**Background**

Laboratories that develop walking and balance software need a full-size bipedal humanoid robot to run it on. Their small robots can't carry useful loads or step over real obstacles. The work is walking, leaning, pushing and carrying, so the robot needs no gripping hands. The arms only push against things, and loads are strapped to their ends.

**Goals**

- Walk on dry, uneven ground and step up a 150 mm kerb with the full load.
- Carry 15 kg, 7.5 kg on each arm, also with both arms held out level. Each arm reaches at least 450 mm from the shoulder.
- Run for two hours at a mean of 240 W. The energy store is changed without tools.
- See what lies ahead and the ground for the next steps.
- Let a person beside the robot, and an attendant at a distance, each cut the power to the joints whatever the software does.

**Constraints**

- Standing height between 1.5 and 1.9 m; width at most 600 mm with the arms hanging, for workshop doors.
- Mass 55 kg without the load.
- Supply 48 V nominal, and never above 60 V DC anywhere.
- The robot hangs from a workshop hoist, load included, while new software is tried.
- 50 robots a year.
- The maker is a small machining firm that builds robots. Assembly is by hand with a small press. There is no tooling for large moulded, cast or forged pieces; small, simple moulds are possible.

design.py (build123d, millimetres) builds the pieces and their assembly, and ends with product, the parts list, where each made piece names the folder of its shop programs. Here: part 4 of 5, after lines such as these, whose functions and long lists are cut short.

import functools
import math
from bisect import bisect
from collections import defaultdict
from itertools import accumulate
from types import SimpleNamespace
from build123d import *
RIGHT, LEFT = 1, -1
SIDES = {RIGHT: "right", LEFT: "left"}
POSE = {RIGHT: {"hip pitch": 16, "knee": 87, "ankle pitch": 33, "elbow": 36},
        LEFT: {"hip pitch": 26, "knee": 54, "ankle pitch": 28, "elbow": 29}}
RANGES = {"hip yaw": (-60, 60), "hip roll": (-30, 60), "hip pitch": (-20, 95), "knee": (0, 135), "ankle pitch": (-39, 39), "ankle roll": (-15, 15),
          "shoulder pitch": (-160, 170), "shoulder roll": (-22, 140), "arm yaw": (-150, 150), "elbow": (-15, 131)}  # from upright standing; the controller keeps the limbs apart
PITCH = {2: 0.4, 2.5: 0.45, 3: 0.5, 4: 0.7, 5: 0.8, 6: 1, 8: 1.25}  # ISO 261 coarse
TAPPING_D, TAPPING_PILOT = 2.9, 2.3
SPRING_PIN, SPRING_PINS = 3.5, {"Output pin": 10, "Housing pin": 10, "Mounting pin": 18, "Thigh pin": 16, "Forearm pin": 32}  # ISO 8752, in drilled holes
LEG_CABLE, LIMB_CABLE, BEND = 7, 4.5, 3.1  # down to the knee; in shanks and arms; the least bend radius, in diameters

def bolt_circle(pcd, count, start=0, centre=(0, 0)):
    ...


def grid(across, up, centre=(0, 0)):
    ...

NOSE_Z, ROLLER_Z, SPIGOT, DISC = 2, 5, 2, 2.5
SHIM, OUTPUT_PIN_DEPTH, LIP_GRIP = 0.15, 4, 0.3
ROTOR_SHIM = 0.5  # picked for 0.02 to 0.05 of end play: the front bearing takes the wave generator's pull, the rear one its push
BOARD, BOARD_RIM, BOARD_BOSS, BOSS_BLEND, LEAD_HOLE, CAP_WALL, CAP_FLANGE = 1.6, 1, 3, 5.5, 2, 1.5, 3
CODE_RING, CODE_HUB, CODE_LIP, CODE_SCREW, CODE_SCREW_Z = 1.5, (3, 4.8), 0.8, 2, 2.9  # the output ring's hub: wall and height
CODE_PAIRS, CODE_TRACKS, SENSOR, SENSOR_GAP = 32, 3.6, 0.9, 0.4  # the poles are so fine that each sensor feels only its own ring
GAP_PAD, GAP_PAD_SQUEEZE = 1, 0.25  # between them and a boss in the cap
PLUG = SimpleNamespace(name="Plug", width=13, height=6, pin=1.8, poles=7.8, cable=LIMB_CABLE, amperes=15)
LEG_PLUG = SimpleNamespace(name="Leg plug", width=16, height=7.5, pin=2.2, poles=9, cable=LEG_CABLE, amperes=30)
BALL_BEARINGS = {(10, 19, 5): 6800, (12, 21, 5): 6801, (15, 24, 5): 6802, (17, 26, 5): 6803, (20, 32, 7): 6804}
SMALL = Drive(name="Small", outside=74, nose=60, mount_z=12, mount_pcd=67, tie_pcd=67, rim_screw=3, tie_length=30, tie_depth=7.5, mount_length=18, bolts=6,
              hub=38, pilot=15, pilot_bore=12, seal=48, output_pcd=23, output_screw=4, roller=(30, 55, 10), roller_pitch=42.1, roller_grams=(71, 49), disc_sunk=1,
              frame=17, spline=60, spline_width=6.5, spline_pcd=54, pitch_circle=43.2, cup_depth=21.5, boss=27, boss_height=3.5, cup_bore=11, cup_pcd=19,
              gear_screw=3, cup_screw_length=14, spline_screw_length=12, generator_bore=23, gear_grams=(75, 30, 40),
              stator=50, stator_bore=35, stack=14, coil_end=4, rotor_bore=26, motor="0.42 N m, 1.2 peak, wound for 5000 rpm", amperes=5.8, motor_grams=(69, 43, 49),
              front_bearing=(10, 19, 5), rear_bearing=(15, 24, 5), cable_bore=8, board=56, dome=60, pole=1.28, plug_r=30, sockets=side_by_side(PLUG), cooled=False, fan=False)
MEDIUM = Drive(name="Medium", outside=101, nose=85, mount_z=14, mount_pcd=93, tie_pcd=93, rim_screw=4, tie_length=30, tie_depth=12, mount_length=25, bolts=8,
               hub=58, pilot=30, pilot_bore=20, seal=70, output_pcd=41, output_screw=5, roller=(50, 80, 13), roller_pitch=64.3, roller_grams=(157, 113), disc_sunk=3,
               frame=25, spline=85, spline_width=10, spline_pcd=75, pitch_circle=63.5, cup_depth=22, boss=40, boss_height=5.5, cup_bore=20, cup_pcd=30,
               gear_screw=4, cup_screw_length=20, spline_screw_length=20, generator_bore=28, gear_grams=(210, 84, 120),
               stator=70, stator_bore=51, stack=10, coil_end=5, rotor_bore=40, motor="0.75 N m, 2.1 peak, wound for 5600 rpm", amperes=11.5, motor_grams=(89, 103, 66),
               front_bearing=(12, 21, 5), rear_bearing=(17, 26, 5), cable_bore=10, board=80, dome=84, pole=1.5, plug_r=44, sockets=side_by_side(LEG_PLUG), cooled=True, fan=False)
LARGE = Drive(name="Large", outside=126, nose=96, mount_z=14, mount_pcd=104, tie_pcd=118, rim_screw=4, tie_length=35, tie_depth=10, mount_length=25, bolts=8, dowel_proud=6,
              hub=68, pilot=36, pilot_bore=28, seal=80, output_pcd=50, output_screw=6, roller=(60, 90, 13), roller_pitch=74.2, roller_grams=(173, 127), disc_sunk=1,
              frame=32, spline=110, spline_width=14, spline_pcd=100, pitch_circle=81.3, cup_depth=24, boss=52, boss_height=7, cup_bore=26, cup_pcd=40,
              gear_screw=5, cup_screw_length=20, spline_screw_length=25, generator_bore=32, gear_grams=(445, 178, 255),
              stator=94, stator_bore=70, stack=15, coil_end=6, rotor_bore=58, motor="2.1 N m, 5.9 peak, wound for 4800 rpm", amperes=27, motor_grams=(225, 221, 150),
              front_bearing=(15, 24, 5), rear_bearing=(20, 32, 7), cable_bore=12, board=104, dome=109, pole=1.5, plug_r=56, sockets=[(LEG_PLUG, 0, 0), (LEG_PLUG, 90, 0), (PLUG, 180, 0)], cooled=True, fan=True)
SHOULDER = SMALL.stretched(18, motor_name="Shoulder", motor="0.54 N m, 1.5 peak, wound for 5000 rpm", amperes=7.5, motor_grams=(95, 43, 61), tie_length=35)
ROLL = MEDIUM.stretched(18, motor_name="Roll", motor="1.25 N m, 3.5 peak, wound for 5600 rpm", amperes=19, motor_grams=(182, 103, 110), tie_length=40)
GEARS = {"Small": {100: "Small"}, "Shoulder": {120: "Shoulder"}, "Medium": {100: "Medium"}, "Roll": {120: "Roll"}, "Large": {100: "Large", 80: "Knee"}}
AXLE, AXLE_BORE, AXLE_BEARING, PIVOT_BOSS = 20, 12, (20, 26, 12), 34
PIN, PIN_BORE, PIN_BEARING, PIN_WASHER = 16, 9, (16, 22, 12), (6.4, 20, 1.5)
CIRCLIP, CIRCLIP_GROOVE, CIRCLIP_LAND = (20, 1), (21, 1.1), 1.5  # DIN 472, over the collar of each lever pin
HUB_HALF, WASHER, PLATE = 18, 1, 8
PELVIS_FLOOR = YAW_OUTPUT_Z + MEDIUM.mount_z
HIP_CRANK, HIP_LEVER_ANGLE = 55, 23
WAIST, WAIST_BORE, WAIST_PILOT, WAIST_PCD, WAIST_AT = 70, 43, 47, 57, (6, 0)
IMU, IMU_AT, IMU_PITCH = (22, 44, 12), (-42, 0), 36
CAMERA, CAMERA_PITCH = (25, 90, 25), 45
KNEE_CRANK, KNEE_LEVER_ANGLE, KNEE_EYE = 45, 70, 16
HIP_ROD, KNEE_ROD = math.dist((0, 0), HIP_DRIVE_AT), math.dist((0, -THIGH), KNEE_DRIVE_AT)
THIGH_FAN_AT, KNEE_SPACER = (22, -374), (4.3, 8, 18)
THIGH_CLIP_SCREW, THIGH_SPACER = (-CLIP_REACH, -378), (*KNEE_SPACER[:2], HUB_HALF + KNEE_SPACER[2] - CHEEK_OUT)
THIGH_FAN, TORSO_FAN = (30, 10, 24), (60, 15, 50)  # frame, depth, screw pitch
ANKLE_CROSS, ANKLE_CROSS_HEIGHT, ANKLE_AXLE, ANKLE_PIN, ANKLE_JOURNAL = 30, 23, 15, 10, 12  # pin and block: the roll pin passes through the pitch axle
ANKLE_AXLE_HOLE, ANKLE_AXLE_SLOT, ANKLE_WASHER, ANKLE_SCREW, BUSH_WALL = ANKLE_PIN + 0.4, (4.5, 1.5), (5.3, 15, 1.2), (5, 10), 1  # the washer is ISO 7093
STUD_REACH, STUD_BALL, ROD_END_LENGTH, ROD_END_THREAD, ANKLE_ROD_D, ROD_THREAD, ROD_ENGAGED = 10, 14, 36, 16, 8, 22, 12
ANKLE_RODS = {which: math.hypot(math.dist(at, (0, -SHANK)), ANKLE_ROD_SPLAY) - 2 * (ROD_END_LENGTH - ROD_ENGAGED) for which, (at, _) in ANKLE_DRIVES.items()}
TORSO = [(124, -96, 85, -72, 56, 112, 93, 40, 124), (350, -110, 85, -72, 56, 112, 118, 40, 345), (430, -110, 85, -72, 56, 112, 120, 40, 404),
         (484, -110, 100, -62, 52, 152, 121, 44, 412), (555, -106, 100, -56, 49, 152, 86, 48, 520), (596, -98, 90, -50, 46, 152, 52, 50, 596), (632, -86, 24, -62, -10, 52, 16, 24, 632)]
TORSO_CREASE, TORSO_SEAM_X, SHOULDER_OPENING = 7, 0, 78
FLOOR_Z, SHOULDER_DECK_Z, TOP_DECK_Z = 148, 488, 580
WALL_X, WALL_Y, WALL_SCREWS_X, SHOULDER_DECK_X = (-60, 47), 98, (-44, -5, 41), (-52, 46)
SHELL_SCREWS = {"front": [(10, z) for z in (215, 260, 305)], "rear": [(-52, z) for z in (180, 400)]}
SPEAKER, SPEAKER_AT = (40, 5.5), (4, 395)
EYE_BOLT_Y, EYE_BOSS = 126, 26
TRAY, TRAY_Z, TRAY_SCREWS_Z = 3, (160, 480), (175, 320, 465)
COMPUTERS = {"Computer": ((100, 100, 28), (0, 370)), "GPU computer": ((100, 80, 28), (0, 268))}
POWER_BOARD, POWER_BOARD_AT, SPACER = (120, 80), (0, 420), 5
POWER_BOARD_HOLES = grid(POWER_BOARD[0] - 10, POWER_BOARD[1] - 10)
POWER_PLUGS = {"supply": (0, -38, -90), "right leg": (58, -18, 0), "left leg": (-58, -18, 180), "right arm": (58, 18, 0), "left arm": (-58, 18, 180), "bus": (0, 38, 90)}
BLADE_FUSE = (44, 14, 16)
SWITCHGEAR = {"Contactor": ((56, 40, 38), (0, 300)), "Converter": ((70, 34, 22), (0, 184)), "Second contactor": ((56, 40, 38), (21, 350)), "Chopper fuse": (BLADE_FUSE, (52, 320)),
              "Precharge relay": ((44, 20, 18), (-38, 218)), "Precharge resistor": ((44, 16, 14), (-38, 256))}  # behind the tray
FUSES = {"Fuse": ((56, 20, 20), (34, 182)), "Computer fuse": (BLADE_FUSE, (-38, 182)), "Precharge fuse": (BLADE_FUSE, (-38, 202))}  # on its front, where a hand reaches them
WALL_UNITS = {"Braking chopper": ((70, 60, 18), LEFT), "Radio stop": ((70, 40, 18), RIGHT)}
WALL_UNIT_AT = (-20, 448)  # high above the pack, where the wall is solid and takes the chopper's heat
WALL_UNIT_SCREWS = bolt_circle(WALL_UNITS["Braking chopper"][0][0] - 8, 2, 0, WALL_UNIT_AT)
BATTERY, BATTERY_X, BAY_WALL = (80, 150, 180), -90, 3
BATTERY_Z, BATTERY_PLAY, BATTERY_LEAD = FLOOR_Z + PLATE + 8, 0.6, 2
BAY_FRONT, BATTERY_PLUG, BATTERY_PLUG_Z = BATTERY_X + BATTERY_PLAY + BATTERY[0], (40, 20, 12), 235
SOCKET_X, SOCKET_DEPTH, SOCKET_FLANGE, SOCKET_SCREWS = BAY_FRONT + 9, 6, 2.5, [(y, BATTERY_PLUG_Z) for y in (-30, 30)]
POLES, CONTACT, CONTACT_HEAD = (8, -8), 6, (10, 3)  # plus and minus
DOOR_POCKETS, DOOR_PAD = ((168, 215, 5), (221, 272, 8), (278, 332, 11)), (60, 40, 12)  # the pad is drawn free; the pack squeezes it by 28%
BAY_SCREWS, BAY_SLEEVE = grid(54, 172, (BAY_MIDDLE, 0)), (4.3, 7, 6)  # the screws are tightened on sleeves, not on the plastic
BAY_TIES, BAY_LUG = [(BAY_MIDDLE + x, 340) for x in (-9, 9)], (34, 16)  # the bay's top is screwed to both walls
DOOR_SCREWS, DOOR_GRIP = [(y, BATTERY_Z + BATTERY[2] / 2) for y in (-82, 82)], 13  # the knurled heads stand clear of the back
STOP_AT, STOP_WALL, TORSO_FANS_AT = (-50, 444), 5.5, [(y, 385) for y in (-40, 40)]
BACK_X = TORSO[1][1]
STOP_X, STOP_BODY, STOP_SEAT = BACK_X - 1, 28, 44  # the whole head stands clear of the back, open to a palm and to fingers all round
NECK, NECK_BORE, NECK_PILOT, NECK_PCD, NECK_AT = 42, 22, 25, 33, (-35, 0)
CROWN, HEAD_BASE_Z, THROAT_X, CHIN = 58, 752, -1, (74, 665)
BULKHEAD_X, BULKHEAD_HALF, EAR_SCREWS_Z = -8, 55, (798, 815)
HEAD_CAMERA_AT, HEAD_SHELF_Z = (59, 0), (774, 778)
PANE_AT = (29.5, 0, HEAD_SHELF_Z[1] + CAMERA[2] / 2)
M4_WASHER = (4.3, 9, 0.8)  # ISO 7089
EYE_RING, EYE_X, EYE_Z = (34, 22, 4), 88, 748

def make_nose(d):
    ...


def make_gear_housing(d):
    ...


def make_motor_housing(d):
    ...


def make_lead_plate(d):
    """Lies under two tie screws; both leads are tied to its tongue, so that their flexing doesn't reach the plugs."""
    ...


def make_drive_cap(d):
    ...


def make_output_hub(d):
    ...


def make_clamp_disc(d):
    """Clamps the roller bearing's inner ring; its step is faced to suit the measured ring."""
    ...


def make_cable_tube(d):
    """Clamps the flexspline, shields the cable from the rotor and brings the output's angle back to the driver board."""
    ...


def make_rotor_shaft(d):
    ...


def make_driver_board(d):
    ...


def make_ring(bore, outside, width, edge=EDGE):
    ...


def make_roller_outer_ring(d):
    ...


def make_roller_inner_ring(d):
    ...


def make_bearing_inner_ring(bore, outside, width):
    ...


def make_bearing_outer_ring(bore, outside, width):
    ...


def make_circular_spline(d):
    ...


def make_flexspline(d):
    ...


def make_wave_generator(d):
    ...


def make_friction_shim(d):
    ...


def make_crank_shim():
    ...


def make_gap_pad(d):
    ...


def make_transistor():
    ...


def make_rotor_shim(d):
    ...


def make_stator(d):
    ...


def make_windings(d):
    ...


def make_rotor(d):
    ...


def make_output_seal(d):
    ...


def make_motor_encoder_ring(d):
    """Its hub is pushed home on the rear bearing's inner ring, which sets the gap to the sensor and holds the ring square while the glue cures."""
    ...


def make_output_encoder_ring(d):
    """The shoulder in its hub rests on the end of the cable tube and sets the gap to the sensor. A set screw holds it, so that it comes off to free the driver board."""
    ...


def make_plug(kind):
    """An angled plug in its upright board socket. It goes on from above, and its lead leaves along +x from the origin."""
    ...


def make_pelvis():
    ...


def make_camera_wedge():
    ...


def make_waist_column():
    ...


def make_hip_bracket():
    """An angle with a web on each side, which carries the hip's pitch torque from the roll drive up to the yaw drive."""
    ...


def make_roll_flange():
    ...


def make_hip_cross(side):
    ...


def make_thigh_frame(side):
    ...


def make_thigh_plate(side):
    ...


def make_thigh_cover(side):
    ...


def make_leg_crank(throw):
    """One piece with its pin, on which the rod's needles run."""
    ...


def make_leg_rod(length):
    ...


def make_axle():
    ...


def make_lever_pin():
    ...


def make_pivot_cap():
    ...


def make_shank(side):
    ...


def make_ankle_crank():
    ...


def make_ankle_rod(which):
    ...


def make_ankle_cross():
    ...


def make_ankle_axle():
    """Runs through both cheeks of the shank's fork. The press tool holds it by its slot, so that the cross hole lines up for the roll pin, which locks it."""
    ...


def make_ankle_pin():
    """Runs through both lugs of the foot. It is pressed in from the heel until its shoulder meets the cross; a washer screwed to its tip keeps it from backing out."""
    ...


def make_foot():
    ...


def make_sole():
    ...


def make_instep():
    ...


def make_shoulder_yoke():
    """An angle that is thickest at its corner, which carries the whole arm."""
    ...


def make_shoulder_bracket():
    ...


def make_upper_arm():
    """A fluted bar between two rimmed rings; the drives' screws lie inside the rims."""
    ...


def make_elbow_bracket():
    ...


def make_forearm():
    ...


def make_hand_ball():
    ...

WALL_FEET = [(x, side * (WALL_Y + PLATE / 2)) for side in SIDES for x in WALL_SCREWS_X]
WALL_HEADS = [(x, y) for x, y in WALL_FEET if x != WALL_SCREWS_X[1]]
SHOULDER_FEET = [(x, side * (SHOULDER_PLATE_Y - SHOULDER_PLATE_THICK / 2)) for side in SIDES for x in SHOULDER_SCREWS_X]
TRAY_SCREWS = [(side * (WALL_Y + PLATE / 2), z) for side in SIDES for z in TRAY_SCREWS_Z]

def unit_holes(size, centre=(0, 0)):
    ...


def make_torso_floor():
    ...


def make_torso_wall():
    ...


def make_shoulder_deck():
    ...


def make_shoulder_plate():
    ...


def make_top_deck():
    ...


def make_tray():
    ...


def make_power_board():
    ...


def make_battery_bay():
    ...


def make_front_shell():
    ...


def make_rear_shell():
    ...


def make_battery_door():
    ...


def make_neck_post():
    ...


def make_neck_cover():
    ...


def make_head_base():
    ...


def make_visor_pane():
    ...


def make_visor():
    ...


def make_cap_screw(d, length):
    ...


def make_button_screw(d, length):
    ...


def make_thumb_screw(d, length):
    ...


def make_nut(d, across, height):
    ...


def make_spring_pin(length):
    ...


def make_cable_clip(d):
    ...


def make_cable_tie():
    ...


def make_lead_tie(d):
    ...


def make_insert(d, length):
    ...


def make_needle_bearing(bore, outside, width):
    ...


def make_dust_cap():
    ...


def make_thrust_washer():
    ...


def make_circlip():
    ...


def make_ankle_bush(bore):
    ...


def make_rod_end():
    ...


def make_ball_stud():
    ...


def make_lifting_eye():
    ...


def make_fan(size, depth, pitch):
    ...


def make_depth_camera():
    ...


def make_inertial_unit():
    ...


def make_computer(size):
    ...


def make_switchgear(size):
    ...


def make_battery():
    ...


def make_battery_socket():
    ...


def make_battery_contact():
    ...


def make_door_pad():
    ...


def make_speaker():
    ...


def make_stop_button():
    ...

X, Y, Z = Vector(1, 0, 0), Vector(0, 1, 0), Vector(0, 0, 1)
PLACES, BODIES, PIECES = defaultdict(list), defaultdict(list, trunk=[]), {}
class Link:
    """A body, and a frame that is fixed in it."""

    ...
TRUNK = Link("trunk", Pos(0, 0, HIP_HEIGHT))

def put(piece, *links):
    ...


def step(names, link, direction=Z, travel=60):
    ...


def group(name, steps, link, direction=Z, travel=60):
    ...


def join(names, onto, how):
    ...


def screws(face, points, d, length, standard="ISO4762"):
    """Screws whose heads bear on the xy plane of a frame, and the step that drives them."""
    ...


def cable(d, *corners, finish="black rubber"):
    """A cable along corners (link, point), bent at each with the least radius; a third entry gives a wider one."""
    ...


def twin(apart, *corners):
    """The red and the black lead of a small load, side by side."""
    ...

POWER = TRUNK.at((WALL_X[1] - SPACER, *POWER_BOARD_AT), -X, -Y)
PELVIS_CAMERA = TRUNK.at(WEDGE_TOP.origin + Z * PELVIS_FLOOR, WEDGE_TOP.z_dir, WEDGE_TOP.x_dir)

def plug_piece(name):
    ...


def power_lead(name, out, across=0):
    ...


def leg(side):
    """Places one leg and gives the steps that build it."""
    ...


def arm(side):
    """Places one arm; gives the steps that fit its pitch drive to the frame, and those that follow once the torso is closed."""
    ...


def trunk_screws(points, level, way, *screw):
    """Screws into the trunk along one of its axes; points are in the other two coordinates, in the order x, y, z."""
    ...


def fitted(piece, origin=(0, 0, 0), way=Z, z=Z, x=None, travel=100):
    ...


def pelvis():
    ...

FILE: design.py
def torso(shoulders):
    floor_top, deck_top, tray_x = FLOOR_Z + PLATE, SHOULDER_DECK_Z + PLATE, WALL_X[1]
    frame = [{"put": put("Torso floor", TRUNK.at(Z * FLOOR_Z))}]
    for side in SIDES:
        wall = fitted("Torso wall", (0, PLATE / 2 - side * (WALL_Y + PLATE / 2), 0), z=-Y)
        speaker = fitted("Speaker", (SPEAKER_AT[0], -side * (WALL_Y + 2), SPEAKER_AT[1]), -Y * side, -Y * side)
        join(speaker["put"], wall["put"], "glue")
        frame += [wall, speaker]
    frame.append(trunk_screws(WALL_FEET, FLOOR_Z + 4.5, -Z, 4, 12))
    for piece, (_, side) in WALL_UNITS.items():
        frame += [fitted(piece, (WALL_UNIT_AT[0], -side * WALL_Y, WALL_UNIT_AT[1]), Y * side, Y * side), trunk_screws(WALL_UNIT_SCREWS, -side * (WALL_Y - 3), Y * side, 3, 10, "ISO7380")]
    board = put("Power board", POWER)
    plugs = [put(plug_piece(name), POWER.swung((x, y, BOARD), angle))[0] for name, (x, y, angle) in POWER_PLUGS.items()]
    join(plugs, board, "solder")
    tray = [{"put": put("Tray", TRUNK.at(X * tray_x, X))}, step(put("Board spacer", *[POWER.at((*p, -SPACER)) for p in POWER_BOARD_HOLES]), POWER),
            *group("power board", [{"put": board}, step(plugs, POWER)], POWER), screws(POWER.at(Z * BOARD), POWER_BOARD_HOLES, 3, 10, "ISO7380")]
    for piece, (size, centre) in SWITCHGEAR.items():
        tray += [fitted(piece, (tray_x, *centre), -X, -X), trunk_screws(bolt_circle(size[0] - 8, 2, 0, centre), tray_x - 3, -X, 3, 6, "ISO7380")]
    for piece, (size, centre) in FUSES.items():
        tray += [fitted(piece, (tray_x + TRAY, *centre), X, X), trunk_screws(bolt_circle(size[0] - 8, 2, 0, centre), tray_x + TRAY + 3, X, 3, 6, "ISO7380")]
    for piece, (size, centre) in COMPUTERS.items():
        tray += [fitted(piece, (tray_x + TRAY, *centre), X, X), trunk_screws(unit_holes(size, centre), tray_x + TRAY + 5, X, 3, 8, "ISO7380")]
    bay, inserts = put("Battery bay", TRUNK), put("Door insert", *[TRUNK.at((BATTERY_X, *p), -X) for p in DOOR_SCREWS])
    ties = [step(put("Bay insert", *[TRUNK.at((x, side * WALL_Y, z), Y * side) for x, z in BAY_TIES]), TRUNK, Y * side) for side in SIDES]
    sleeves, washers = (put(piece, *[TRUNK.at((*p, floor_top + rise)) for p in BAY_SCREWS]) for piece, rise in (("Bay sleeve", 0), ("Bay washer", BAY_SLEEVE[2])))
    join(inserts + ties[0]["put"] + ties[1]["put"], bay, "press")
    wall = TRUNK.at((SOCKET_X, 0, BATTERY_PLUG_Z), X)
    socket = put("Battery socket", wall) + put("Battery contact", *[wall.at((y, 0, SOCKET_DEPTH)) for y in POLES])
    neck_screws = bolt_circle(NECK_PCD, 4, 0, NECK_AT)
    top = [{"put": put("Top deck", TRUNK.at(Z * TOP_DECK_Z))}, fitted("Neck post", (*NECK_AT, TOP_DECK_Z + PLATE)), trunk_screws(neck_screws, TOP_DECK_Z, -Z, 4, 16)]
    yoke = [{"put": put("Shoulder deck", TRUNK.at(Z * SHOULDER_DECK_Z))}, *shoulders, trunk_screws(SHOULDER_FEET, SHOULDER_DECK_Z + 4.5, -Z, 4, 12)]
    visor, eye = put("Visor", TRUNK), fitted("Eye ring", (EYE_X, 0, EYE_Z), X, X)
    pane = fitted("Visor pane", PANE_AT, X)
    join(eye["put"] + pane["put"], visor, "glue")
    ears, (low, high, depth) = [(BULKHEAD_X, z) for z in EAR_SCREWS_Z], DOOR_POCKETS[1]
    door, foam = put("Battery door", TRUNK), fitted("Door pad", (BATTERY_X - depth, 0, (low + high) / 2), X, X)
    join(foam["put"], door, "glue")
    return [*group("torso frame", frame, TRUNK), trunk_screws(bolt_circle(WAIST_PCD, 6, 0, WAIST_AT), floor_top, Z, 6, 20),
            *group("battery bay", [{"put": bay}, step(inserts, TRUNK, -X), *ties, step(socket, TRUNK, X),
                                   trunk_screws(SOCKET_SCREWS, SOCKET_X + SOCKET_FLANGE, X, TAPPING_D, 9.5, "TAPPING")], TRUNK, -X, 120),
            step(sleeves, TRUNK, Z, 20), step(washers, TRUNK, Z, 20), trunk_screws(BAY_SCREWS, floor_top + BAY_SLEEVE[2] + M4_WASHER[2], Z, 4, 14),
            *[trunk_screws(BAY_TIES, side * (WALL_Y + PLATE), Y * side, 4, 16, "ISO7380") for side in SIDES],
            *group("electronics", tray, TRUNK, X, 100), trunk_screws(TRAY_SCREWS, tray_x + TRAY, X, 4, 12),
            *group("shoulders", yoke, TRUNK), trunk_screws(WALL_HEADS, deck_top, Z, 4, 16),
            *group("neck", top, TRUNK), trunk_screws(SHOULDER_FEET, TOP_DECK_Z + PLATE, Z, 4, 16, "ISO7380"),
            step(put("Lifting eye", *[TRUNK.at((TORSO_SEAM_X, side * EYE_BOLT_Y, TOP_DECK_Z + EYE_BOSS)) for side in SIDES]), TRUNK),
            *group("back", back(), TRUNK, -X, 160), fitted("Front shell", way=X, travel=160),
            *[trunk_screws(SHELL_SCREWS["front"] + SHELL_SCREWS["rear"], side * (TORSO[0][5] - 2), Y * side, 3, 10, "ISO7380") for side in SIDES],
            fitted("Neck cover", (*NECK_AT, 0), travel=130),
            *group("head", [{"put": put("Head base", TRUNK)}, fitted("Depth camera", (*HEAD_CAMERA_AT, HEAD_SHELF_Z[1])),
                            trunk_screws(bolt_circle(CAMERA_PITCH, 2, 90, HEAD_CAMERA_AT), HEAD_SHELF_Z[0], -Z, 3, 8, "ISO7380")], TRUNK),
            *[fitted("Head washer", (*p, HEAD_BASE_Z + PLATE)) for p in neck_screws], trunk_screws(neck_screws, HEAD_BASE_Z + PLATE + M4_WASHER[2], Z, 4, 16),
            *group("face", [{"put": visor}, eye, pane], TRUNK, Vector(1, 0, 0.47).normalized(), 240),
            *[trunk_screws(ears, side * (BULKHEAD_HALF + PLATE), Y * side, TAPPING_D, 16, "TAPPING") for side in SIDES],
            fitted("Battery", (BATTERY_X + BATTERY_PLAY, 0, BATTERY_Z), -X, travel=130), *group("door", [{"put": door}, foam], TRUNK, -X),
            step(put("Door screw", *[TRUNK.at((BATTERY_X - DOOR_GRIP, *p), -X) for p in DOOR_SCREWS]), TRUNK, -X, 30)]


def back():
    steps = [{"put": put("Rear shell", TRUNK)}, fitted("Stop button", (STOP_X, *STOP_AT), -X, -X), fitted("Stop button nut", (STOP_X + STOP_WALL, *STOP_AT), X, X)]
    for centre in TORSO_FANS_AT:
        steps += [fitted("Torso fan", (BACK_X + 10, *centre), X, X), trunk_screws(grid(TORSO_FAN[2], TORSO_FAN[2], centre), BACK_X + 10 + TORSO_FAN[1], X, TAPPING_D, 22, "TAPPING")]
    return steps


def trunk_wiring():
    def wire(d, *corners, finish="black rubber"):
        cable(d, *[c if isinstance(c[0], Link) else (TRUNK, c) for c in corners], finish=finish)

    def pair(apart, *corners):
        twin(apart, *[(TRUNK, corner) for corner in corners])

    red, blue, neck, pack = "red plastic", "blue plastic", NECK_AT[0], SOCKET_X + SOCKET_DEPTH + CONTACT_HEAD[1]
    units = WALL_Y - WALL_UNITS["Braking chopper"][0][2]
    stop_in, stop_out, stop_signal = ((STOP_X + STOP_BODY, STOP_AT[0] + y, STOP_AT[1] + z) for y, z in ((-4, -4), (4, 4), (-4, 4)))
    wire(6, (pack, POLES[0], BATTERY_PLUG_Z), (23, POLES[0], BATTERY_PLUG_Z), (32, 24, 214), (65, 24, 214), (65, 24, 192), finish=red)  # the pack's socket through the tray to the fuse, where it is bolted last
    wire(6, (65, 44, 192), (65, 44, 214), (27, 44, 214), (27, 44, 243), (34, 10, 268), (34, 10, 280), finish=red)  # fuse to contactor
    wire(6, (36, 4, 320), (36, 4, 330), finish=red)  # contactor to second contactor
    wire(6, (36, 4, 370), power_lead("supply", 0, -4), finish=red)  # second contactor to power board
    wire(6, (pack, POLES[1], 236), (21, -16, 237), (26, -42, 262), (33, -42, 330), power_lead("supply", 22, 4), power_lead("supply", 0, 4))  # the pack's minus
    wire(3, (36, 30, 370), (36, 30, 381), (36, 52, 381), (36, 52, 327), finish=red)  # the second contactor's load side to the chopper's fuse
    wire(3, (31, 46, 320), (14, 46, 320), (-2, 56, 430), (-2, units, 430), finish=red)  # on to the braking chopper
    wire(3, (pack, POLES[1] + 4, 238), (17, POLES[1] + 5, 242), (12, 42, 262), (2, 46, 362), (-14, 56, 430), (-14, units, 430))  # the chopper's minus
    wire(2, (58, 44, 172), (58, 44, 163), (58, -30, 163), (58, -30, 175), finish=red)  # fuse to computer fuse
    wire(2, (60, -24, 182), (60, -12, 182), (60, -12, 202), (60, -24, 202), finish=red)  # and to precharge fuse
    wire(2, (60, -52, 202), (60, -72, 202), (36, -72, 214), (36, -52, 214), finish=red)  # precharge fuse to the relay's contact
    wire(2, (39, -44, 228), (39, -44, 248), finish=red)  # the relay's contact to the precharge resistor
    wire(2, (39, -30, 264), (39, -27, 330), (39, -6, 330), (39, -6, 320), finish=red)  # resistor to the contactor's load side
    wire(2, (60, -52, 182), (60, -76, 190), (36, -76, 190), (36, -27, 190), finish=red)  # computer fuse to converter
    wire(2, (pack, POLES[1], 232), (17, POLES[1], 232), (17, 14, 190), (25, 14, 190))  # the converter's minus
    wire(3, (25, -14, 190), (10, -34, 190), (2, -54, 362), (-16, -60, 436), (-16, -units, 436), finish=red)  # converter to radio stop, two cores
    wire(2, (-34, -units, stop_in[2]), (-34, *stop_in[1:]), stop_in, finish=red)  # its contact to the stop button
    wire(2, stop_out, (-34, *stop_out[1:]), (-34, units, stop_out[2]), finish=red)  # stop button to the chopper's thermal switch
    wire(2, (-34, units, 436), (-34, 56, 436), (-2, -10, 366), (-2, -10, 305), (9, -10, 305), finish=red)  # thermal switch to the contactor's coil
    wire(2, (16, -20, 300), (16, -46, 300), (16, -46, 218), (29, -46, 218), finish=red)  # and to the precharge relay's coil
    wire(2, (14, 10, 320), (14, 10, 330), finish=red)  # and to the second contactor's coil
    wire(2, (26, 20, 370), (26, 20, 386), (40, 70, 386), (66, 70, 386), (66, 41, 386))  # the second contactor coil's return, through an output of its own
    wire(2, (14, -14, 320), (14, -14, 338), (22, -54, 342), (42, -70, 348), (66, -70, 350), (66, -41, 350))  # the contactor coil's return, through the computer's enable output
    wire(2, (38, -52, 222), (40, -82, 222), (41, -82, 344), (72, -78, 344), (72, -41, 344))  # the relay coil's return, through its precharge output
    wire(3, stop_signal, (-6, *stop_signal[1:]), (20, -58, 372), (42, -68, 368), (66, -68, 368), (66, -41, 368), finish=blue)  # the button's second contact to the computer, two cores
    wire(3, (30, 27, 190), (30, 72, 190), (60, 70, 196), (60, 62, 258), (60, 41, 258), finish=red)  # converter to GPU computer, two cores
    wire(3, (28, 27, 184), (30, 82, 184), (36, 84, 345), (60, 68, 350), (60, 41, 350), finish=red)  # converter to computer, two cores
    wire(3, (60, -41, 290), (60, -58, 290), (60, -58, 338), (60, -41, 338), finish=blue)  # Ethernet
    wire(3, power_lead("bus", 0), power_lead("bus", 15), (33, -72, 473), (33, -72, 448), (58, -70, 448), (58, -62, 400), (58, -41, 400), finish=blue)  # four CAN lines
    wire(3, (58, 20, 418), (58, 20, 500), (neck + 3, 0, 555), (neck + 3, 0, 794), (HEAD_CAMERA_AT[0] - CAMERA[0] / 2, 0, 794), finish=blue)  # head camera
    pair(Y, (58, -20, 418), (58, -20, 500), (neck - 3, -4, 550), (neck - 3, -4, 802), (20, -4, 802), (20, 0, EYE_Z + 14), (EYE_X, 0, EYE_Z + 14))  # eye ring
    wire(3, (64, 4, 230), (66, 0, 150), (PELVIS_CAMERA, (-7, 0, CAMERA[2] + 12)), (PELVIS_CAMERA, (-7, 0, CAMERA[2])), finish=blue)  # pelvis camera
    wire(2, (63, -10, 230), (63, -10, 128), (36, -32, 120), (6, -42, 120), (-26, -32, 120), (-42, 0, 110), (*IMU_AT, PELVIS_FLOOR + IMU[2]), finish=blue)  # inertial unit
    for side in SIDES:
        pair(Z, (56, side * 41, 375), (56, side * 74, 375), (4, side * 74, 378), (4, side * 88, 395), (4, side * (WALL_Y + 2), 395))  # speaker
        pair(Z, (56, side * 41, 362), (56, side * 68, 362), (-60, side * 68, 362), (-74, side * 62, 364), (BACK_X + 10 + TORSO_FAN[1], side * 62, 364))  # fan


# ---------------------------------------------------------------- parts list

HARD_ALLOY, ALLOY, STEEL, PIN_STEEL = "aluminium 7075-T6", "aluminium 6061-T6", "alloy steel 42CrMo4", "bearing steel 100Cr6"
BLACK, GRAPHITE, GREY, BRIGHT, SLATE, SOOT = "#1b1c20 anodised aluminium", "#3d4350 anodised aluminium", "#62666e anodised aluminium", "aluminium", "#5d6c8c paint", "#17181b paint"


def made(material, finish, *names, folder=None):
    for name in names:
        PIECES[name] = {"folder": folder or name.lower().replace(" ", "_"), "material": material, "finish": finish}


def bought(name, what, material, finish, grams, *threads, **flags):
    PIECES[name] = {"bought": what, "material": material, "finish": finish, "grams": grams, **flags}
    if threads:
        PIECES[name]["threads"] = [{"male": male, "d": d, "pitch": PITCH.get(d, 1), "from": start, "to": end} for male, d, start, end in threads]


def drive_pieces(d):
    def sized(*names):
        return [d.piece(name) for name in names]

    made(HARD_ALLOY, GRAPHITE if d.name == SMALL.name else BLACK, *sized("nose", "gear housing"))
    made(ALLOY, GRAPHITE if d.name == SMALL.name else BLACK, *sized("motor housing"))
    made(ALLOY, GREY if d.name == SMALL.name else BLACK, *sized("drive cap"))
    made(HARD_ALLOY, BRIGHT, *sized("output hub", "clamp disc", "cable tube", "rotor shaft"))
    made("FR4", "green plastic", *sized("driver board"))
    motor = f"frameless torque motor {d.stator} x {d.stack}, bore {d.rotor_bore}, {d.motor}, 48 V {d.amperes} A rated"
    for name, material, finish, grams in zip(sized("stator", "windings", "rotor"), ("electrical steel", "copper", "steel with NdFeB magnets"), ("grey steel", "copper", "nickel"), d.motor_grams):
        bought(name, motor, material, finish, grams)
    for ratio, gear in GEARS[d.motor_name].items():
        for part, grams in zip(("circular spline", "flexspline", "wave generator"), d.gear_grams):
            bought(f"{gear} {part}", f"strain wave reducer, {'high-torque ' * (d is SHOULDER)}cup component set {d.frame}, {ratio} to 1, wave generator with a ground bore {d.generator_bore} H6", "alloy steel", "bright steel", grams)
    for name, grams in zip(sized("roller bearing outer ring", "roller bearing inner ring"), d.roller_grams):
        bought(name, "crossed roller bearing {} x {} x {}, split outer ring".format(*d.roller), "bearing steel", "ground steel", grams)
    for place, size in (("front", d.front_bearing), ("rear", d.rear_bearing)):
        PIECES.update({name: {"bought": f"BEARING {BALL_BEARINGS[size]}"} for name in sized(f"{place} bearing outer ring", f"{place} bearing inner ring")})
    bought(*sized("friction shim"), f"diamond-coated friction shim {d.boss} x {SHIM}, drilled to the output screws, friction 0.5", "spring steel", "nickel", round(d.boss ** 2 / 1700, 1))
    bought(*sized("rotor shim"), f"precision shim ring {d.front_bearing[0]} x {d.front_bearing[0] + 2.5} x {ROTOR_SHIM}, from a set in steps of 0.02", "spring steel", "bright steel", 0.2)
    bought(*sized("output seal"), f"rotary lip seal {d.hub} x {d.seal} x 2.5, NBR", "rubber NBR", "black rubber", round(d.seal / 30))
    code = f"axial nonius encoder ring {d.code_ring}, {CODE_PAIRS} and {CODE_PAIRS - 1} pole pairs, poles {d.pole} wide, ferrite on a steel back"
    bought(*sized("motor encoder ring"), f"{code}, spacing hub with bore {d.rear_bearing[0]}", "steel with bonded ferrite", "blackened steel", 6)
    bought(*sized("output encoder ring"), f"{code}, shouldered hub with bore {d.front_bearing[0]}", "steel with bonded ferrite", "blackened steel", 9,
           (False, CODE_SCREW, [d.code_hub / 2, 0, CODE_SCREW_Z], [d.front_bearing[0] / 2, 0, CODE_SCREW_Z]))


def parts_list():
    for d in (SMALL, SHOULDER, MEDIUM, ROLL, LARGE):
        drive_pieces(d)
    made(HARD_ALLOY, BLACK, "Pelvis", "Waist column", "Torso floor", "Hip bracket", "Roll flange", "Foot", "Shoulder yoke", "Shoulder bracket",
         *[f"{hand} {piece}" for hand in ("Right", "Left") for piece in ("hip cross", "thigh frame", "thigh plate", "shank")])
    made(HARD_ALLOY, BRIGHT, "Hip rod", "Knee rod", "Ankle cross", "Ankle crank")
    made(HARD_ALLOY, "#566178 anodised aluminium", "Upper arm")
    made(HARD_ALLOY, GRAPHITE, "Elbow bracket")
    made(ALLOY, GRAPHITE, "Forearm")
    made(ALLOY, BLACK, "Shoulder plate", "Top deck", "Pivot cap")
    made(ALLOY, GREY, "Knee cap", folder="pivot_cap")
    made(ALLOY, BRIGHT, "Torso wall", "Shoulder deck", "Neck post", "Tray")
    made(STEEL, "blackened steel", "Hip crank", "Knee crank")
    made(STEEL, "ground steel", "Ankle axle", "Ankle pin")
    made(PIN_STEEL, "ground steel", "Axle", "Lever pin")
    made("stainless steel 304", "stainless steel", "Small lead plate", "Medium lead plate")
    for which, length in ANKLE_RODS.items():
        name = f"{which.capitalize()} ankle rod"
        made("stainless steel 304", "stainless steel", name)
        PIECES[name]["threads"] = [{"male": True, "d": 8, "pitch": PITCH[8], "from": [0, 0, a], "to": [0, 0, b]} for a, b in ((0, ROD_THREAD), (length, length - ROD_THREAD))]
    made("PA12", SLATE, "Front shell", "Rear shell", "Battery door", "Head base")
    made("PA12", SOOT, "Neck cover")
    made("PA12", "#3a3d42 paint", "Right thigh cover", "Left thigh cover")
    made("PA12", "#08090b gloss paint", "Visor")
    made("PA12", "#55585c paint", "Instep")
    made("PA12", "dark grey plastic", "Battery bay", "Camera wedge")
    made("PC", "clear", "Visor pane")
    made("FR4", "green plastic", "Power board")
    made("rubber NR", "black rubber", "Sole", "Hand ball")
    PIECES.update({"Lock nut": {"bought": "ISO4035 M8"}, "Head washer": {"bought": "ISO7089 M4"}, "Bay washer": {"bought": "ISO7089 M4"},
                   "Door insert": {"bought": "INSERT M4x8"}, "Bay insert": {"bought": "INSERT M4x8"}, "Set screw": {"bought": f"ISO4026 M{CODE_SCREW}x{CODE_HUB[0]}"}})
    for name, length in SPRING_PINS.items():
        bought(name, f"slotted spring pin ISO 8752 {SPRING_PIN} x {length}, heavy duty", "spring steel", "blackened steel", round(length / 20, 1))
    bought("Cable clip", f"nylon P-clip {LEG_CABLE} mm, 10 wide, M4, black", "PA6", "black plastic", 0.7)
    bought("Knee clip", f"nylon P-clip {LIMB_CABLE} mm, 10 wide, M4, black", "PA6", "black plastic", 0.6)
    for name, size in (("Clip spacer", KNEE_SPACER), ("Thigh clip spacer", THIGH_SPACER)):
        bought(name, "round spacer, bore {}, outside {}, {} long, aluminium".format(*size), "aluminium", BLACK, round(0.095 * size[2], 1))
    for name in ("Cable tie", "Small lead tie", "Medium lead tie"):
        bought(name, "cable tie 3.6 x 140, nylon, 180 N", "PA6", "black plastic", 0.3, flexible=True)
    socket = "two-pole blind-mate panel socket, floating contacts, 60 V 100 A peak"
    bought("Battery socket", socket, "PA6", "black plastic", 7)
    bought("Battery contact", socket, "brass", "gold", 4.5)
    bought("Door pad", "self-adhesive foam pad 60 x 40 x 12, EPDM", "foam", "black rubber", 4)
    for plug, grams in ((PLUG, 3), (LEG_PLUG, 5)):
        bought(plug.name, f"keyed, latching power and CAN connector (2+2), {plug.amperes} A steady, {2 * plug.amperes} A peak: angled plug with releasable crimp contacts, through-hole socket", "PA6", "black plastic", grams)
    bought("End plug", "keyed, latching CAN terminator plug (2+2), 120 ohm, with through-hole socket", "PA6", "black plastic", 3)
    bought("Supply plug", "keyed two-pole battery connector, plug with board socket, 80 A peak", "PA6", "yellow plastic", 4)
    bought("Bus plug", "keyed ten-pole signal connector, plug with board socket", "PA6", "white plastic", 1.5)
    bought("Rod needle bearing", "full-complement drawn cup needle bearing {} x {} x {}, static rating 20 kN".format(*PIN_BEARING), "bearing steel", "bright steel", 14)
    bought("Rod washer", "wide washer {} x {} x {}".format(*PIN_WASHER), "steel", "zinc steel", 3.3)
    bought("Circlip", "bore circlip DIN 472 {} x {}".format(*CIRCLIP), "spring steel", "blackened steel", 0.9, flexible=True)
    bought("Axle needle bearing", "full-complement drawn cup needle bearing {} x {} x {}, static rating 23 kN".format(*AXLE_BEARING), "bearing steel", "bright steel", 17)
    for name, d in (("Cable sleeve", SMALL), ("Shoulder sleeve", SHOULDER)):
        bought(name, f"nylon cable sleeve 6 x 8, cut to {d.length + SPIGOT:g}", "PA12", "white plastic", 1.6)
    bought("Cable bush", "nylon grommet bush 10.5 x 12 x 8", "PA6", "black plastic", 0.2)
    bought("Dust cap", "self-adhesive cover disc 32", "PA6", "black plastic", 0.7)
    bought("Thrust washer", "bronze thrust washer 20 x 35 x 1", "bronze", "bronze", 5)
    for place, bore in (("pitch", ANKLE_AXLE), ("rear", ANKLE_JOURNAL), ("front", ANKLE_PIN)):
        bought(f"Ankle {place} bush", f"dry-running collar bush {bore}/{bore + 2 * BUSH_WALL} x {WASHER + PLATE}", "steel with bronze and PTFE lining", "tin-plated steel", round(bore / 3, 1))
    bought("Ankle washer", "wide washer {} x {} x {}".format(*ANKLE_WASHER), "steel", "zinc steel", 1.5)
    bought("Crank shim", f"diamond-coated friction shim {LARGE.hub - 1} x {SHIM}, drilled to the output screws, friction 0.5", "spring steel", "nickel", 2.5)
    bought("Power transistor", "MOSFET BSC040N10NS5SC, 100 V, 4 milliohm, metal top, 5 x 6, surface-mounted", "copper and epoxy", "nickel", 0.1)
    bought("Gap pad", "insulating thermal gap pad {} x {} x {}, 6 W/m K, tacky on one side".format(*LARGE.gap_pad, GAP_PAD), "silicone", "grey rubber", 1)
    bought("Bay sleeve", "round spacer, bore {}, outside {}, {} long, aluminium".format(*BAY_SLEEVE), "aluminium", BRIGHT, 0.6)
    rod_end = "studded rod end M8, female, ball 14, tilt 25 degrees"
    bought("Rod end", rod_end, "steel", "zinc steel", 30, (False, 8, [0, 0, ROD_END_LENGTH], [0, 0, ROD_END_LENGTH - ROD_END_THREAD]))
    bought("Rod end stud", rod_end, "steel", "chrome", 17, (True, 8, [0, 0, STUD_REACH], [0, 0, STUD_REACH + PLATE]))
    bought("Lifting eye", "eye bolt DIN580 M8, 140 kg, steel C15E, zinc-plated", "forged steel C15E", "zinc steel", 47, (True, 8, [0, 0, -13], [0, 0, 0]))
    bought("Door screw", "knurled thumb screw M4 x 20, with collar, head 16 x 9.5", "steel", "blackened steel", 9, (True, 4, [0, 0, 0], [0, 0, -20]))
    bought("Board spacer", "round spacer M3 x 5, bore 3.2, outside 6, nylon", "PA6", "white plastic", 0.2)
    bought("Thigh fan", "axial fan 30 x 30 x 10, 5 V 0.7 W", "PBT", "black plastic", 8)
    bought("Torso fan", "axial fan 60 x 60 x 15, 12 V 1.6 W", "PBT", "black plastic", 40)
    bought("Depth camera", "stereo depth camera 90 x 25 x 25, USB 5 V 3 W", "aluminium", "dark grey paint", 72, *[(False, 3, [*p, 0], [*p, 6]) for p in bolt_circle(CAMERA_PITCH, 2, 90)])
    bought("Inertial unit", "inertial measurement unit, USB 5 V 0.3 W", "aluminium", "red paint", 20)
    bought("Computer", "four-core embedded computer with four CAN FD ports, a stop input, three 1 A coil outputs, audio amplifier and heat sink, 12 V 25 W", "aluminium", "aluminium", 380)
    bought("GPU computer", "GPU module on a carrier 100 x 80 with heat sink, 12 V 25 W", "aluminium", "black paint", 250)
    for name in ("Contactor", "Second contactor"):
        bought(name, "DC contactor 60 V 100 A, normally open, coil 12 V", "PBT", "black plastic", 180)
    bought("Precharge relay", "DC relay 60 V 10 A, normally open, coil 12 V, with mounting flange", "PBT", "black plastic", 25)
    bought("Precharge resistor", "wirewound resistor 8.2 ohm 25 W in an aluminium case", "aluminium", "gold", 15)
    bought("Radio stop", "radio stop receiver 12 V 1 W with a 3 A contact that opens on the attendant's button or when the link is lost", "ABS", "black plastic", 40)
    bought("Braking chopper", "shunt regulator with its 2 ohm resistor, cuts in at 57 V, takes 500 J at once, with a thermal switch that opens at 90 C", "aluminium", "aluminium", 130)
    bought("Fuse", "bolt-down fuse 58 V 80 A in its holder", "PBT", "black plastic", 45)
    for name, amperes in (("Computer fuse", 5), ("Precharge fuse", 3), ("Chopper fuse", 15)):
        bought(name, f"blade fuse 58 V {amperes} A in its holder", "PBT", "black plastic", 12)
    bought("Converter", "DC converter 36-60 V to 12 V 100 W", "aluminium", "aluminium", 110)
    bought("Battery", "lithium-ion battery pack 13S, 48 V (54.6 V full) 10 Ah, 100 A peak, with protection board, thermistor and on button", "ABS", "dark grey plastic", 3500)
    bought("Speaker", "flat mylar speaker 40, 8 ohm, 2 W", "steel", "black paint", 11)
    bought("Eye ring", "LED ring light 34 with diffuser, 5 V 0.5 W", "PC", "white plastic", 4)
    stop = "mushroom stop switch for a 16 mm hole, latching, 2 NC, 24 V 3 A"
    bought("Stop button", stop, "PA6", "red plastic", 20, (True, 16, [0, 0, 0], [0, 0, -STOP_BODY]))
    bought("Stop button nut", "panel nut M16 x 1", "PA6", "black plastic", 1, (False, 16, [0, 0, 0], [0, 0, 4]))


SHOW = [((0, 3, 62, 88, 10, 0, -25, 6, 0, 25), (0, 0, 14, 50, 36, 0, 30, 6, 0, 55), 0.8),
        ((0, 0, 40, 26, -14, 0, -30, 6, 0, 20), (0, 0, -6, 44, 30, 0, 35, 6, 0, 60), 0.7),
        ((0, 0, 27, 55, 28, 0, 0, 6, 0, 35), (0, 0, 14, 88, 20, 0, 0, 6, 0, 35), 0.7),
        ((0, 0, 14, 50, 36, 0, 30, 6, 0, 55), (0, 3, 62, 88, 10, 0, -25, 6, 0, 25), 0.8),
        ((0, 0, 27, 55, 28, 0, 85, 25, 30, 70), (20, 15, 80, 115, -20, 10, 85, 25, 30, 70), 1.0),
        ((20, 15, 50, 100, -15, 10, 20, 95, 85, 100), (0, 0, 27, 55, 28, 0, 20, 95, 85, 100), 1.2)]


def gait(*angles):
    return {f"{SIDES[side]} {joint}": angle - POSE[side].get(joint, 0) for side, limb in zip(SIDES, angles) for joint, angle in zip(RANGES, limb)}


def copies(piece, part):
    return [place * part for place in PLACES[piece]]


if __name__ == "__main__":
    parts_list()
    shoulders, arms = zip(arm(RIGHT), arm(LEFT))
    order = [*pelvis(), *leg(LEFT), *leg(RIGHT), *torso(shoulders[0] + shoulders[1]), *arms[0], *arms[1]]
    trunk_wiring()

    assembly = Compound(children=[
        *copies("Small nose", make_nose(SMALL)),  # Small nose
        *copies("Small gear housing", make_gear_housing(SMALL)),  # Small gear housing
        *copies("Small motor housing", make_motor_housing(SMALL)),  # Small motor housing
        *copies("Small drive cap", make_drive_cap(SMALL)),  # Small drive cap
        *copies("Small output hub", make_output_hub(SMALL)),  # Small output hub
        *copies("Small clamp disc", make_clamp_disc(SMALL)),  # Small clamp disc
        *copies("Small cable tube", make_cable_tube(SMALL)),  # Small cable tube
        *copies("Small rotor shaft", make_rotor_shaft(SMALL)),  # Small rotor shaft
        *copies("Small driver board", make_driver_board(SMALL)),  # Small driver board
        *copies("Small stator", make_stator(SMALL)),  # Small stator
        *copies("Small windings", make_windings(SMALL)),  # Small windings
        *copies("Small rotor", make_rotor(SMALL)),  # Small rotor
        *copies("Small circular spline", make_circular_spline(SMALL)),  # Small circular spline
        *copies("Small flexspline", make_flexspline(SMALL)),  # Small flexspline
        *copies("Small wave generator", make_wave_generator(SMALL)),  # Small wave generator
        *copies("Shoulder circular spline", make_circular_spline(SHOULDER)),  # Shoulder circular spline
        *copies("Shoulder flexspline", make_flexspline(SHOULDER)),  # Shoulder flexspline
        *copies("Shoulder wave generator", make_wave_generator(SHOULDER)),  # Shoulder wave generator
        *copies("Small roller bearing outer ring", make_roller_outer_ring(SMALL)),  # Small roller bearing outer ring
        *copies("Small roller bearing inner ring", make_roller_inner_ring(SMALL)),  # Small roller bearing inner ring
        *copies("Small front bearing outer ring", make_bearing_outer_ring(*SMALL.front_bearing)),  # Small front bearing outer ring
        *copies("Small front bearing inner ring", make_bearing_inner_ring(*SMALL.front_bearing)),  # Small front bearing inner ring
        *copies("Small rear bearing outer ring", make_bearing_outer_ring(*SMALL.rear_bearing)),  # Small rear bearing outer ring
        *copies("Small rear bearing inner ring", make_bearing_inner_ring(*SMALL.rear_bearing)),  # Small rear bearing inner ring
        *copies("Small friction shim", make_friction_shim(SMALL)),  # Small friction shim
        *copies("Small rotor shim", make_rotor_shim(SMALL)),  # Small rotor shim
        *copies("Small output seal", make_output_seal(SMALL)),  # Small output seal
        *copies("Small motor encoder ring", make_motor_encoder_ring(SMALL)),  # Small motor encoder ring
        *copies("Small output encoder ring", make_output_encoder_ring(SMALL)),  # Small output encoder ring
        *copies("Shoulder motor housing", make_motor_housing(SHOULDER)),  # Shoulder motor housing
        *copies("Shoulder cable tube", make_cable_tube(SHOULDER)),  # Shoulder cable tube
        *copies("Shoulder rotor shaft", make_rotor_shaft(SHOULDER)),  # Shoulder rotor shaft
        *copies("Shoulder stator", make_stator(SHOULDER)),  # Shoulder stator
        *copies("Shoulder windings", make_windings(SHOULDER)),  # Shoulder windings
        *copies("Shoulder rotor", make_rotor(SHOULDER)),  # Shoulder rotor
        *copies("Small lead plate", make_lead_plate(SMALL)),  # Small lead plate
        *copies("Small lead tie", make_lead_tie(SMALL)),  # Small lead tie
        *copies("Medium nose", make_nose(MEDIUM)),  # Medium nose
        *copies("Medium gear housing", make_gear_housing(MEDIUM)),  # Medium gear housing
        *copies("Medium motor housing", make_motor_housing(MEDIUM)),  # Medium motor housing
        *copies("Medium drive cap", make_drive_cap(MEDIUM)),  # Medium drive cap
        *copies("Medium output hub", make_output_hub(MEDIUM)),  # Medium output hub
        *copies("Medium clamp disc", make_clamp_disc(MEDIUM)),  # Medium clamp disc
        *copies("Medium cable tube", make_cable_tube(MEDIUM)),  # Medium cable tube
        *copies("Medium rotor shaft", make_rotor_shaft(MEDIUM)),  # Medium rotor shaft
        *copies("Medium driver board", make_driver_board(MEDIUM)),  # Medium driver board
        *copies("Medium stator", make_stator(MEDIUM)),  # Medium stator
        *copies("Medium windings", make_windings(MEDIUM)),  # Medium windings
        *copies("Medium rotor", make_rotor(MEDIUM)),  # Medium rotor
        *copies("Medium circular spline", make_circular_spline(MEDIUM)),  # Medium circular spline
        *copies("Medium flexspline", make_flexspline(MEDIUM)),  # Medium flexspline
        *copies("Medium wave generator", make_wave_generator(MEDIUM)),  # Medium wave generator
        *copies("Medium roller bearing outer ring", make_roller_outer_ring(MEDIUM)),  # Medium roller bearing outer ring
        *copies("Medium roller bearing inner ring", make_roller_inner_ring(MEDIUM)),  # Medium roller bearing inner ring
        *copies("Medium front bearing outer ring", make_bearing_outer_ring(*MEDIUM.front_bearing)),  # Medium front bearing outer ring
        *copies("Medium front bearing inner ring", make_bearing_inner_ring(*MEDIUM.front_bearing)),  # Medium front bearing inner ring
        *copies("Medium rear bearing outer ring", make_bearing_outer_ring(*MEDIUM.rear_bearing)),  # Medium rear bearing outer ring
        *copies("Medium rear bearing inner ring", make_bearing_inner_ring(*MEDIUM.rear_bearing)),  # Medium rear bearing inner ring
        *copies("Medium friction shim", make_friction_shim(MEDIUM)),  # Medium friction shim
        *copies("Medium rotor shim", make_rotor_shim(MEDIUM)),  # Medium rotor shim
        *copies("Medium output seal", make_output_seal(MEDIUM)),  # Medium output seal
        *copies("Medium motor encoder ring", make_motor_encoder_ring(MEDIUM)),  # Medium motor encoder ring
        *copies("Medium output encoder ring", make_output_encoder_ring(MEDIUM)),  # Medium output encoder ring
        *copies("Roll motor housing", make_motor_housing(ROLL)),  # Roll motor housing
        *copies("Roll cable tube", make_cable_tube(ROLL)),  # Roll cable tube
        *copies("Roll rotor shaft", make_rotor_shaft(ROLL)),  # Roll rotor shaft
        *copies("Roll stator", make_stator(ROLL)),  # Roll stator
        *copies("Roll windings", make_windings(ROLL)),  # Roll windings

        *copies("Roll rotor", make_rotor(ROLL)),  # Roll rotor
        *copies("Roll circular spline", make_circular_spline(ROLL)),  # Roll circular spline
        *copies("Roll flexspline", make_flexspline(ROLL)),  # Roll flexspline
        *copies("Roll wave generator", make_wave_generator(ROLL)),  # Roll wave generator
        *copies("Medium lead plate", make_lead_plate(MEDIUM)),  # Medium lead plate
        *copies("Medium lead tie", make_lead_tie(MEDIUM)),  # Medium lead tie
        *copies("Large nose", make_nose(LARGE)),  # Large nose
        *copies("Large gear housing", make_gear_housing(LARGE)),  # Large gear housing
        *copies("Large motor housing", make_motor_housing(LARGE)),  # Large motor housing
        *copies("Large drive cap", make_drive_cap(LARGE)),  # Large drive cap
        *copies("Large output hub", make_output_hub(LARGE)),  # Large output hub
        *copies("Large clamp disc", make_clamp_disc(LARGE)),  # Large clamp disc
        *copies("Large cable tube", make_cable_tube(LARGE)),  # Large cable tube
        *copies("Large rotor shaft", make_rotor_shaft(LARGE)),  # Large rotor shaft
        *copies("Large driver board", make_driver_board(LARGE)),  # Large driver board
        *copies("Large stator", make_stator(LARGE)),  # Large stator
        *copies("Large windings", make_windings(LARGE)),  # Large windings
        *copies("Large rotor", make_rotor(LARGE)),  # Large rotor
        *copies("Large circular spline", make_circular_spline(LARGE)),  # Large circular spline
        *copies("Large flexspline", make_flexspline(LARGE)),  # Large flexspline
        *copies("Large wave generator", make_wave_generator(LARGE)),  # Large wave generator
        *copies("Knee circular spline", make_circular_spline(LARGE)),  # Knee circular spline
        *copies("Knee flexspline", make_flexspline(LARGE)),  # Knee flexspline
        *copies("Knee wave generator", make_wave_generator(LARGE)),  # Knee wave generator
        *copies("Large roller bearing outer ring", make_roller_outer_ring(LARGE)),  # Large roller bearing outer ring
        *copies("Large roller bearing inner ring", make_roller_inner_ring(LARGE)),  # Large roller bearing inner ring
        *copies("Large front bearing outer ring", make_bearing_outer_ring(*LARGE.front_bearing)),  # Large front bearing outer ring
        *copies("Large front bearing inner ring", make_bearing_inner_ring(*LARGE.front_bearing)),  # Large front bearing inner ring
        *copies("Large rear bearing outer ring", make_bearing_outer_ring(*LARGE.rear_bearing)),  # Large rear bearing outer ring
        *copies("Large rear bearing inner ring", make_bearing_inner_ring(*LARGE.rear_bearing)),  # Large rear bearing inner ring
        *copies("Large friction shim", make_friction_shim(LARGE)),  # Large friction shim
        *copies("Large rotor shim", make_rotor_shim(LARGE)),  # Large rotor shim
        *copies("Large output seal", make_output_seal(LARGE)),  # Large output seal
        *copies("Large motor encoder ring", make_motor_encoder_ring(LARGE)),  # Large motor encoder ring
        *copies("Large output encoder ring", make_output_encoder_ring(LARGE)),  # Large output encoder ring
        *copies("Pelvis", make_pelvis()),  # Pelvis
        *copies("Waist column", make_waist_column()),  # Waist column
        *copies("Torso floor", make_torso_floor()),  # Torso floor
        *copies("Hip bracket", make_hip_bracket()),  # Hip bracket
        *copies("Roll flange", make_roll_flange()),  # Roll flange
        *copies("Foot", make_foot()),  # Foot
        *copies("Shoulder yoke", make_shoulder_yoke()),  # Shoulder yoke
        *copies("Shoulder bracket", make_shoulder_bracket()),  # Shoulder bracket
        *copies("Right hip cross", make_hip_cross(RIGHT)),  # Right hip cross
        *copies("Right thigh frame", make_thigh_frame(RIGHT)),  # Right thigh frame
        *copies("Right thigh plate", make_thigh_plate(RIGHT)),  # Right thigh plate
        *copies("Right shank", make_shank(RIGHT)),  # Right shank
        *copies("Left hip cross", make_hip_cross(LEFT)),  # Left hip cross
        *copies("Left thigh frame", make_thigh_frame(LEFT)),  # Left thigh frame
        *copies("Left thigh plate", make_thigh_plate(LEFT)),  # Left thigh plate
        *copies("Left shank", make_shank(LEFT)),  # Left shank
        *copies("Hip rod", make_leg_rod(HIP_ROD)),  # Hip rod
        *copies("Knee rod", make_leg_rod(KNEE_ROD)),  # Knee rod
        *copies("Ankle cross", make_ankle_cross()),  # Ankle cross
        *copies("Ankle crank", make_ankle_crank()),  # Ankle crank
        *copies("Upper arm", make_upper_arm()),  # Upper arm
        *copies("Elbow bracket", make_elbow_bracket()),  # Elbow bracket
        *copies("Forearm", make_forearm()),  # Forearm
        *copies("Shoulder plate", make_shoulder_plate()),  # Shoulder plate
        *copies("Top deck", make_top_deck()),  # Top deck
        *copies("Pivot cap", make_pivot_cap()),  # Pivot cap
        *copies("Knee cap", make_pivot_cap()),  # Knee cap
        *copies("Torso wall", make_torso_wall()),  # Torso wall
        *copies("Shoulder deck", make_shoulder_deck()),  # Shoulder deck
        *copies("Neck post", make_neck_post()),  # Neck post
        *copies("Tray", make_tray()),  # Tray
        *copies("Hip crank", make_leg_crank(HIP_CRANK)),  # Hip crank
        *copies("Knee crank", make_leg_crank(KNEE_CRANK)),  # Knee crank
        *copies("Axle", make_axle()),  # Axle
        *copies("Lever pin", make_lever_pin()),  # Lever pin
        *copies("Ankle pin", make_ankle_pin()),  # Ankle pin
        *copies("Ankle axle", make_ankle_axle()),  # Ankle axle
        *copies("Upper ankle rod", make_ankle_rod("upper")),  # Upper ankle rod
        *copies("Lower ankle rod", make_ankle_rod("lower")),  # Lower ankle rod
        *copies("Front shell", make_front_shell()),  # Front shell
        *copies("Rear shell", make_rear_shell()),  # Rear shell
        *copies("Battery door", make_battery_door()),  # Battery door
        *copies("Head base", make_head_base()),  # Head base
        *copies("Neck cover", make_neck_cover()),  # Neck cover
        *copies("Right thigh cover", make_thigh_cover(RIGHT)),  # Right thigh cover
        *copies("Left thigh cover", make_thigh_cover(LEFT)),  # Left thigh cover
        *copies("Visor", make_visor()),  # Visor
        *copies("Visor pane", make_visor_pane()),  # Visor pane
        *copies("Camera wedge", make_camera_wedge()),  # Camera wedge
        *copies("Instep", make_instep()),  # Instep
        *copies("Battery bay", make_battery_bay()),  # Battery bay
        *copies("Power board", make_power_board()),  # Power board
        *copies("Sole", make_sole()),  # Sole
        *copies("Hand ball", make_hand_ball()),  # Hand ball
        *copies("Lock nut", make_nut(8, 13, 4)),  # Lock nut
        *copies("Head washer", make_ring(*M4_WASHER, 0.1)),  # Head washer
        *copies("Door insert", make_insert(4, 8)),  # Door insert
        *copies("Output pin", make_spring_pin(SPRING_PINS["Output pin"])),  # Output pin
        *copies("Thigh pin", make_spring_pin(SPRING_PINS["Thigh pin"])),  # Thigh pin
        *copies("Housing pin", make_spring_pin(SPRING_PINS["Housing pin"])),  # Housing pin
        *copies("Mounting pin", make_spring_pin(SPRING_PINS["Mounting pin"])),  # Mounting pin
        *copies("Forearm pin", make_spring_pin(SPRING_PINS["Forearm pin"])),  # Forearm pin
        *copies("Cable clip", make_cable_clip(LEG_CABLE)),  # Cable clip
        *copies("Knee clip", make_cable_clip(LIMB_CABLE)),  # Knee clip
        *copies("Clip spacer", make_ring(*KNEE_SPACER)),  # Clip spacer
        *copies("Thigh clip spacer", make_ring(*THIGH_SPACER)),  # Thigh clip spacer
        *copies("Cable tie", make_cable_tie()),  # Cable tie
        *copies("Battery socket", make_battery_socket()),  # Battery socket
        *copies("Battery contact", make_battery_contact()),  # Battery contact
        *copies("Door pad", make_door_pad()),  # Door pad
        *copies("Plug", make_plug(PLUG)),  # Plug
        *copies("Leg plug", make_plug(LEG_PLUG)),  # Leg plug
        *copies("End plug", make_plug(PLUG)),  # End plug
        *copies("Supply plug", make_plug(LEG_PLUG)),  # Supply plug
        *copies("Bus plug", make_plug(PLUG)),  # Bus plug
        *copies("Rod needle bearing", make_needle_bearing(*PIN_BEARING)),  # Rod needle bearing
        *copies("Rod washer", make_ring(*PIN_WASHER, 0.1)),  # Rod washer
        *copies("Axle needle bearing", make_needle_bearing(*AXLE_BEARING)),  # Axle needle bearing
        *copies("Cable sleeve", make_ring(6, SMALL.cable_bore - 0.1, SMALL.length + SPIGOT)),  # Cable sleeve
        *copies("Shoulder sleeve", make_ring(6, SHOULDER.cable_bore - 0.1, SHOULDER.length + SPIGOT)),  # Shoulder sleeve
        *copies("Cable bush", make_ring(10.5, SMALL.pilot_bore - 0.1, PLATE)),  # Cable bush
        *copies("Dust cap", make_dust_cap()),  # Dust cap
        *copies("Thrust washer", make_thrust_washer()),  # Thrust washer
        *copies("Circlip", make_circlip()),  # Circlip
        *copies("Ankle pitch bush", make_ankle_bush(ANKLE_AXLE)),  # Ankle pitch bush
        *copies("Ankle rear bush", make_ankle_bush(ANKLE_JOURNAL)),  # Ankle rear bush
        *copies("Ankle front bush", make_ankle_bush(ANKLE_PIN)),  # Ankle front bush
        *copies("Ankle washer", make_ring(*ANKLE_WASHER, 0.1)),  # Ankle washer
        *copies("Crank shim", make_crank_shim()),  # Crank shim
        *copies("Power transistor", make_transistor()),  # Power transistor
        *copies("Gap pad", make_gap_pad(LARGE)),  # Gap pad
        *copies("Bay sleeve", make_ring(*BAY_SLEEVE)),  # Bay sleeve
        *copies("Bay washer", make_ring(*M4_WASHER, 0.1)),  # Bay washer
        *copies("Bay insert", make_insert(4, 8)),  # Bay insert
        *copies("Rod end", make_rod_end()),  # Rod end
        *copies("Rod end stud", make_ball_stud()),  # Rod end stud
        *copies("Lifting eye", make_lifting_eye()),  # Lifting eye
        *copies("Door screw", make_thumb_screw(4, 20)),  # Door screw
        *copies("Board spacer", make_ring(3.2, 6, SPACER, 0.1)),  # Board spacer
        *copies("Thigh fan", make_fan(*THIGH_FAN)),  # Thigh fan
        *copies("Torso fan", make_fan(*TORSO_FAN)),  # Torso fan
        *copies("Depth camera", make_depth_camera()),  # Depth camera
        *copies("Inertial unit", make_inertial_unit()),  # Inertial unit
        *copies("Computer", make_computer(COMPUTERS["Computer"][0])),  # Computer
        *copies("GPU computer", make_computer(COMPUTERS["GPU computer"][0])),  # GPU computer
        *copies("Contactor", make_switchgear(SWITCHGEAR["Contactor"][0])),  # Contactor
        *copies("Second contactor", make_switchgear(SWITCHGEAR["Second contactor"][0])),  # Second contactor
        *copies("Precharge relay", make_switchgear(SWITCHGEAR["Precharge relay"][0])),  # Precharge relay
        *copies("Precharge resistor", make_switchgear(SWITCHGEAR["Precharge resistor"][0])),  # Precharge resistor
        *copies("Precharge fuse", make_switchgear(BLADE_FUSE)),  # Precharge fuse
        *copies("Braking chopper", make_switchgear(WALL_UNITS["Braking chopper"][0])),  # Braking chopper
        *copies("Chopper fuse", make_switchgear(BLADE_FUSE)),  # Chopper fuse
        *copies("Radio stop", make_switchgear(WALL_UNITS["Radio stop"][0])),  # Radio stop
        *copies("Fuse", make_switchgear(FUSES["Fuse"][0])),  # Fuse
        *copies("Computer fuse", make_switchgear(BLADE_FUSE)),  # Computer fuse
        *copies("Converter", make_switchgear(SWITCHGEAR["Converter"][0])),  # Converter
        *copies("Battery", make_battery()),  # Battery
        *copies("Speaker", make_speaker()),  # Speaker
        *copies("Eye ring", make_ring(EYE_RING[1], EYE_RING[0], EYE_RING[2])),  # Eye ring
        *copies("Stop button", make_stop_button()),  # Stop button
        *copies("Stop button nut", make_nut(16, 19, 4)),  # Stop button nut
        *copies("Cap screw M3x14", make_cap_screw(3, 14)),  # Cap screw M3x14
        *copies("Cap screw M3x12", make_cap_screw(3, 12)),  # Cap screw M3x12
        *copies("Cap screw M2.5x6", make_cap_screw(2.5, 6)),  # Cap screw M2.5x6
        *copies("Cap screw M3x30", make_cap_screw(3, 30)),  # Cap screw M3x30
        *copies("Cap screw M3x18", make_cap_screw(3, 18)),  # Cap screw M3x18
        *copies("Cap screw M4x16", make_cap_screw(4, 16)),  # Cap screw M4x16
        *copies("Cap screw M4x12", make_cap_screw(4, 12)),  # Cap screw M4x12
        *copies("Button screw M4x10", make_button_screw(4, 10)),  # Button screw M4x10
        *copies("Cap screw M6x20", make_cap_screw(6, 20)),  # Cap screw M6x20
        *copies("Button screw M3x10", make_button_screw(3, 10)),  # Button screw M3x10
        *copies("Cap screw M4x18", make_cap_screw(4, 18)),  # Cap screw M4x18
        *copies("Cap screw M4x20", make_cap_screw(4, 20)),  # Cap screw M4x20
        *copies("Cap screw M4x30", make_cap_screw(4, 30)),  # Cap screw M4x30
        *copies("Cap screw M5x20", make_cap_screw(5, 20)),  # Cap screw M5x20
        *copies("Cap screw M5x25", make_cap_screw(5, 25)),  # Cap screw M5x25
        *copies("Cap screw M4x35", make_cap_screw(4, 35)),  # Cap screw M4x35
        *copies("Cap screw M4x25", make_cap_screw(4, 25)),  # Cap screw M4x25
        *copies("Cap screw M6x16", make_cap_screw(6, 16)),  # Cap screw M6x16
        *copies("Cap screw M5x12", make_cap_screw(5, 12)),  # Cap screw M5x12
        *copies("Cap screw M6x18", make_cap_screw(6, 18)),  # Cap screw M6x18
        *copies("Cap screw M3x16", make_cap_screw(3, 16)),  # Cap screw M3x16
        *copies("Cap screw M2.5x8", make_cap_screw(2.5, 8)),  # Cap screw M2.5x8
        *copies("Cap screw M3x35", make_cap_screw(3, 35)),  # Cap screw M3x35
        *copies("Cap screw M4x40", make_cap_screw(4, 40)),  # Cap screw M4x40
        *copies("Cap screw M5x14", make_cap_screw(5, 14)),  # Cap screw M5x14
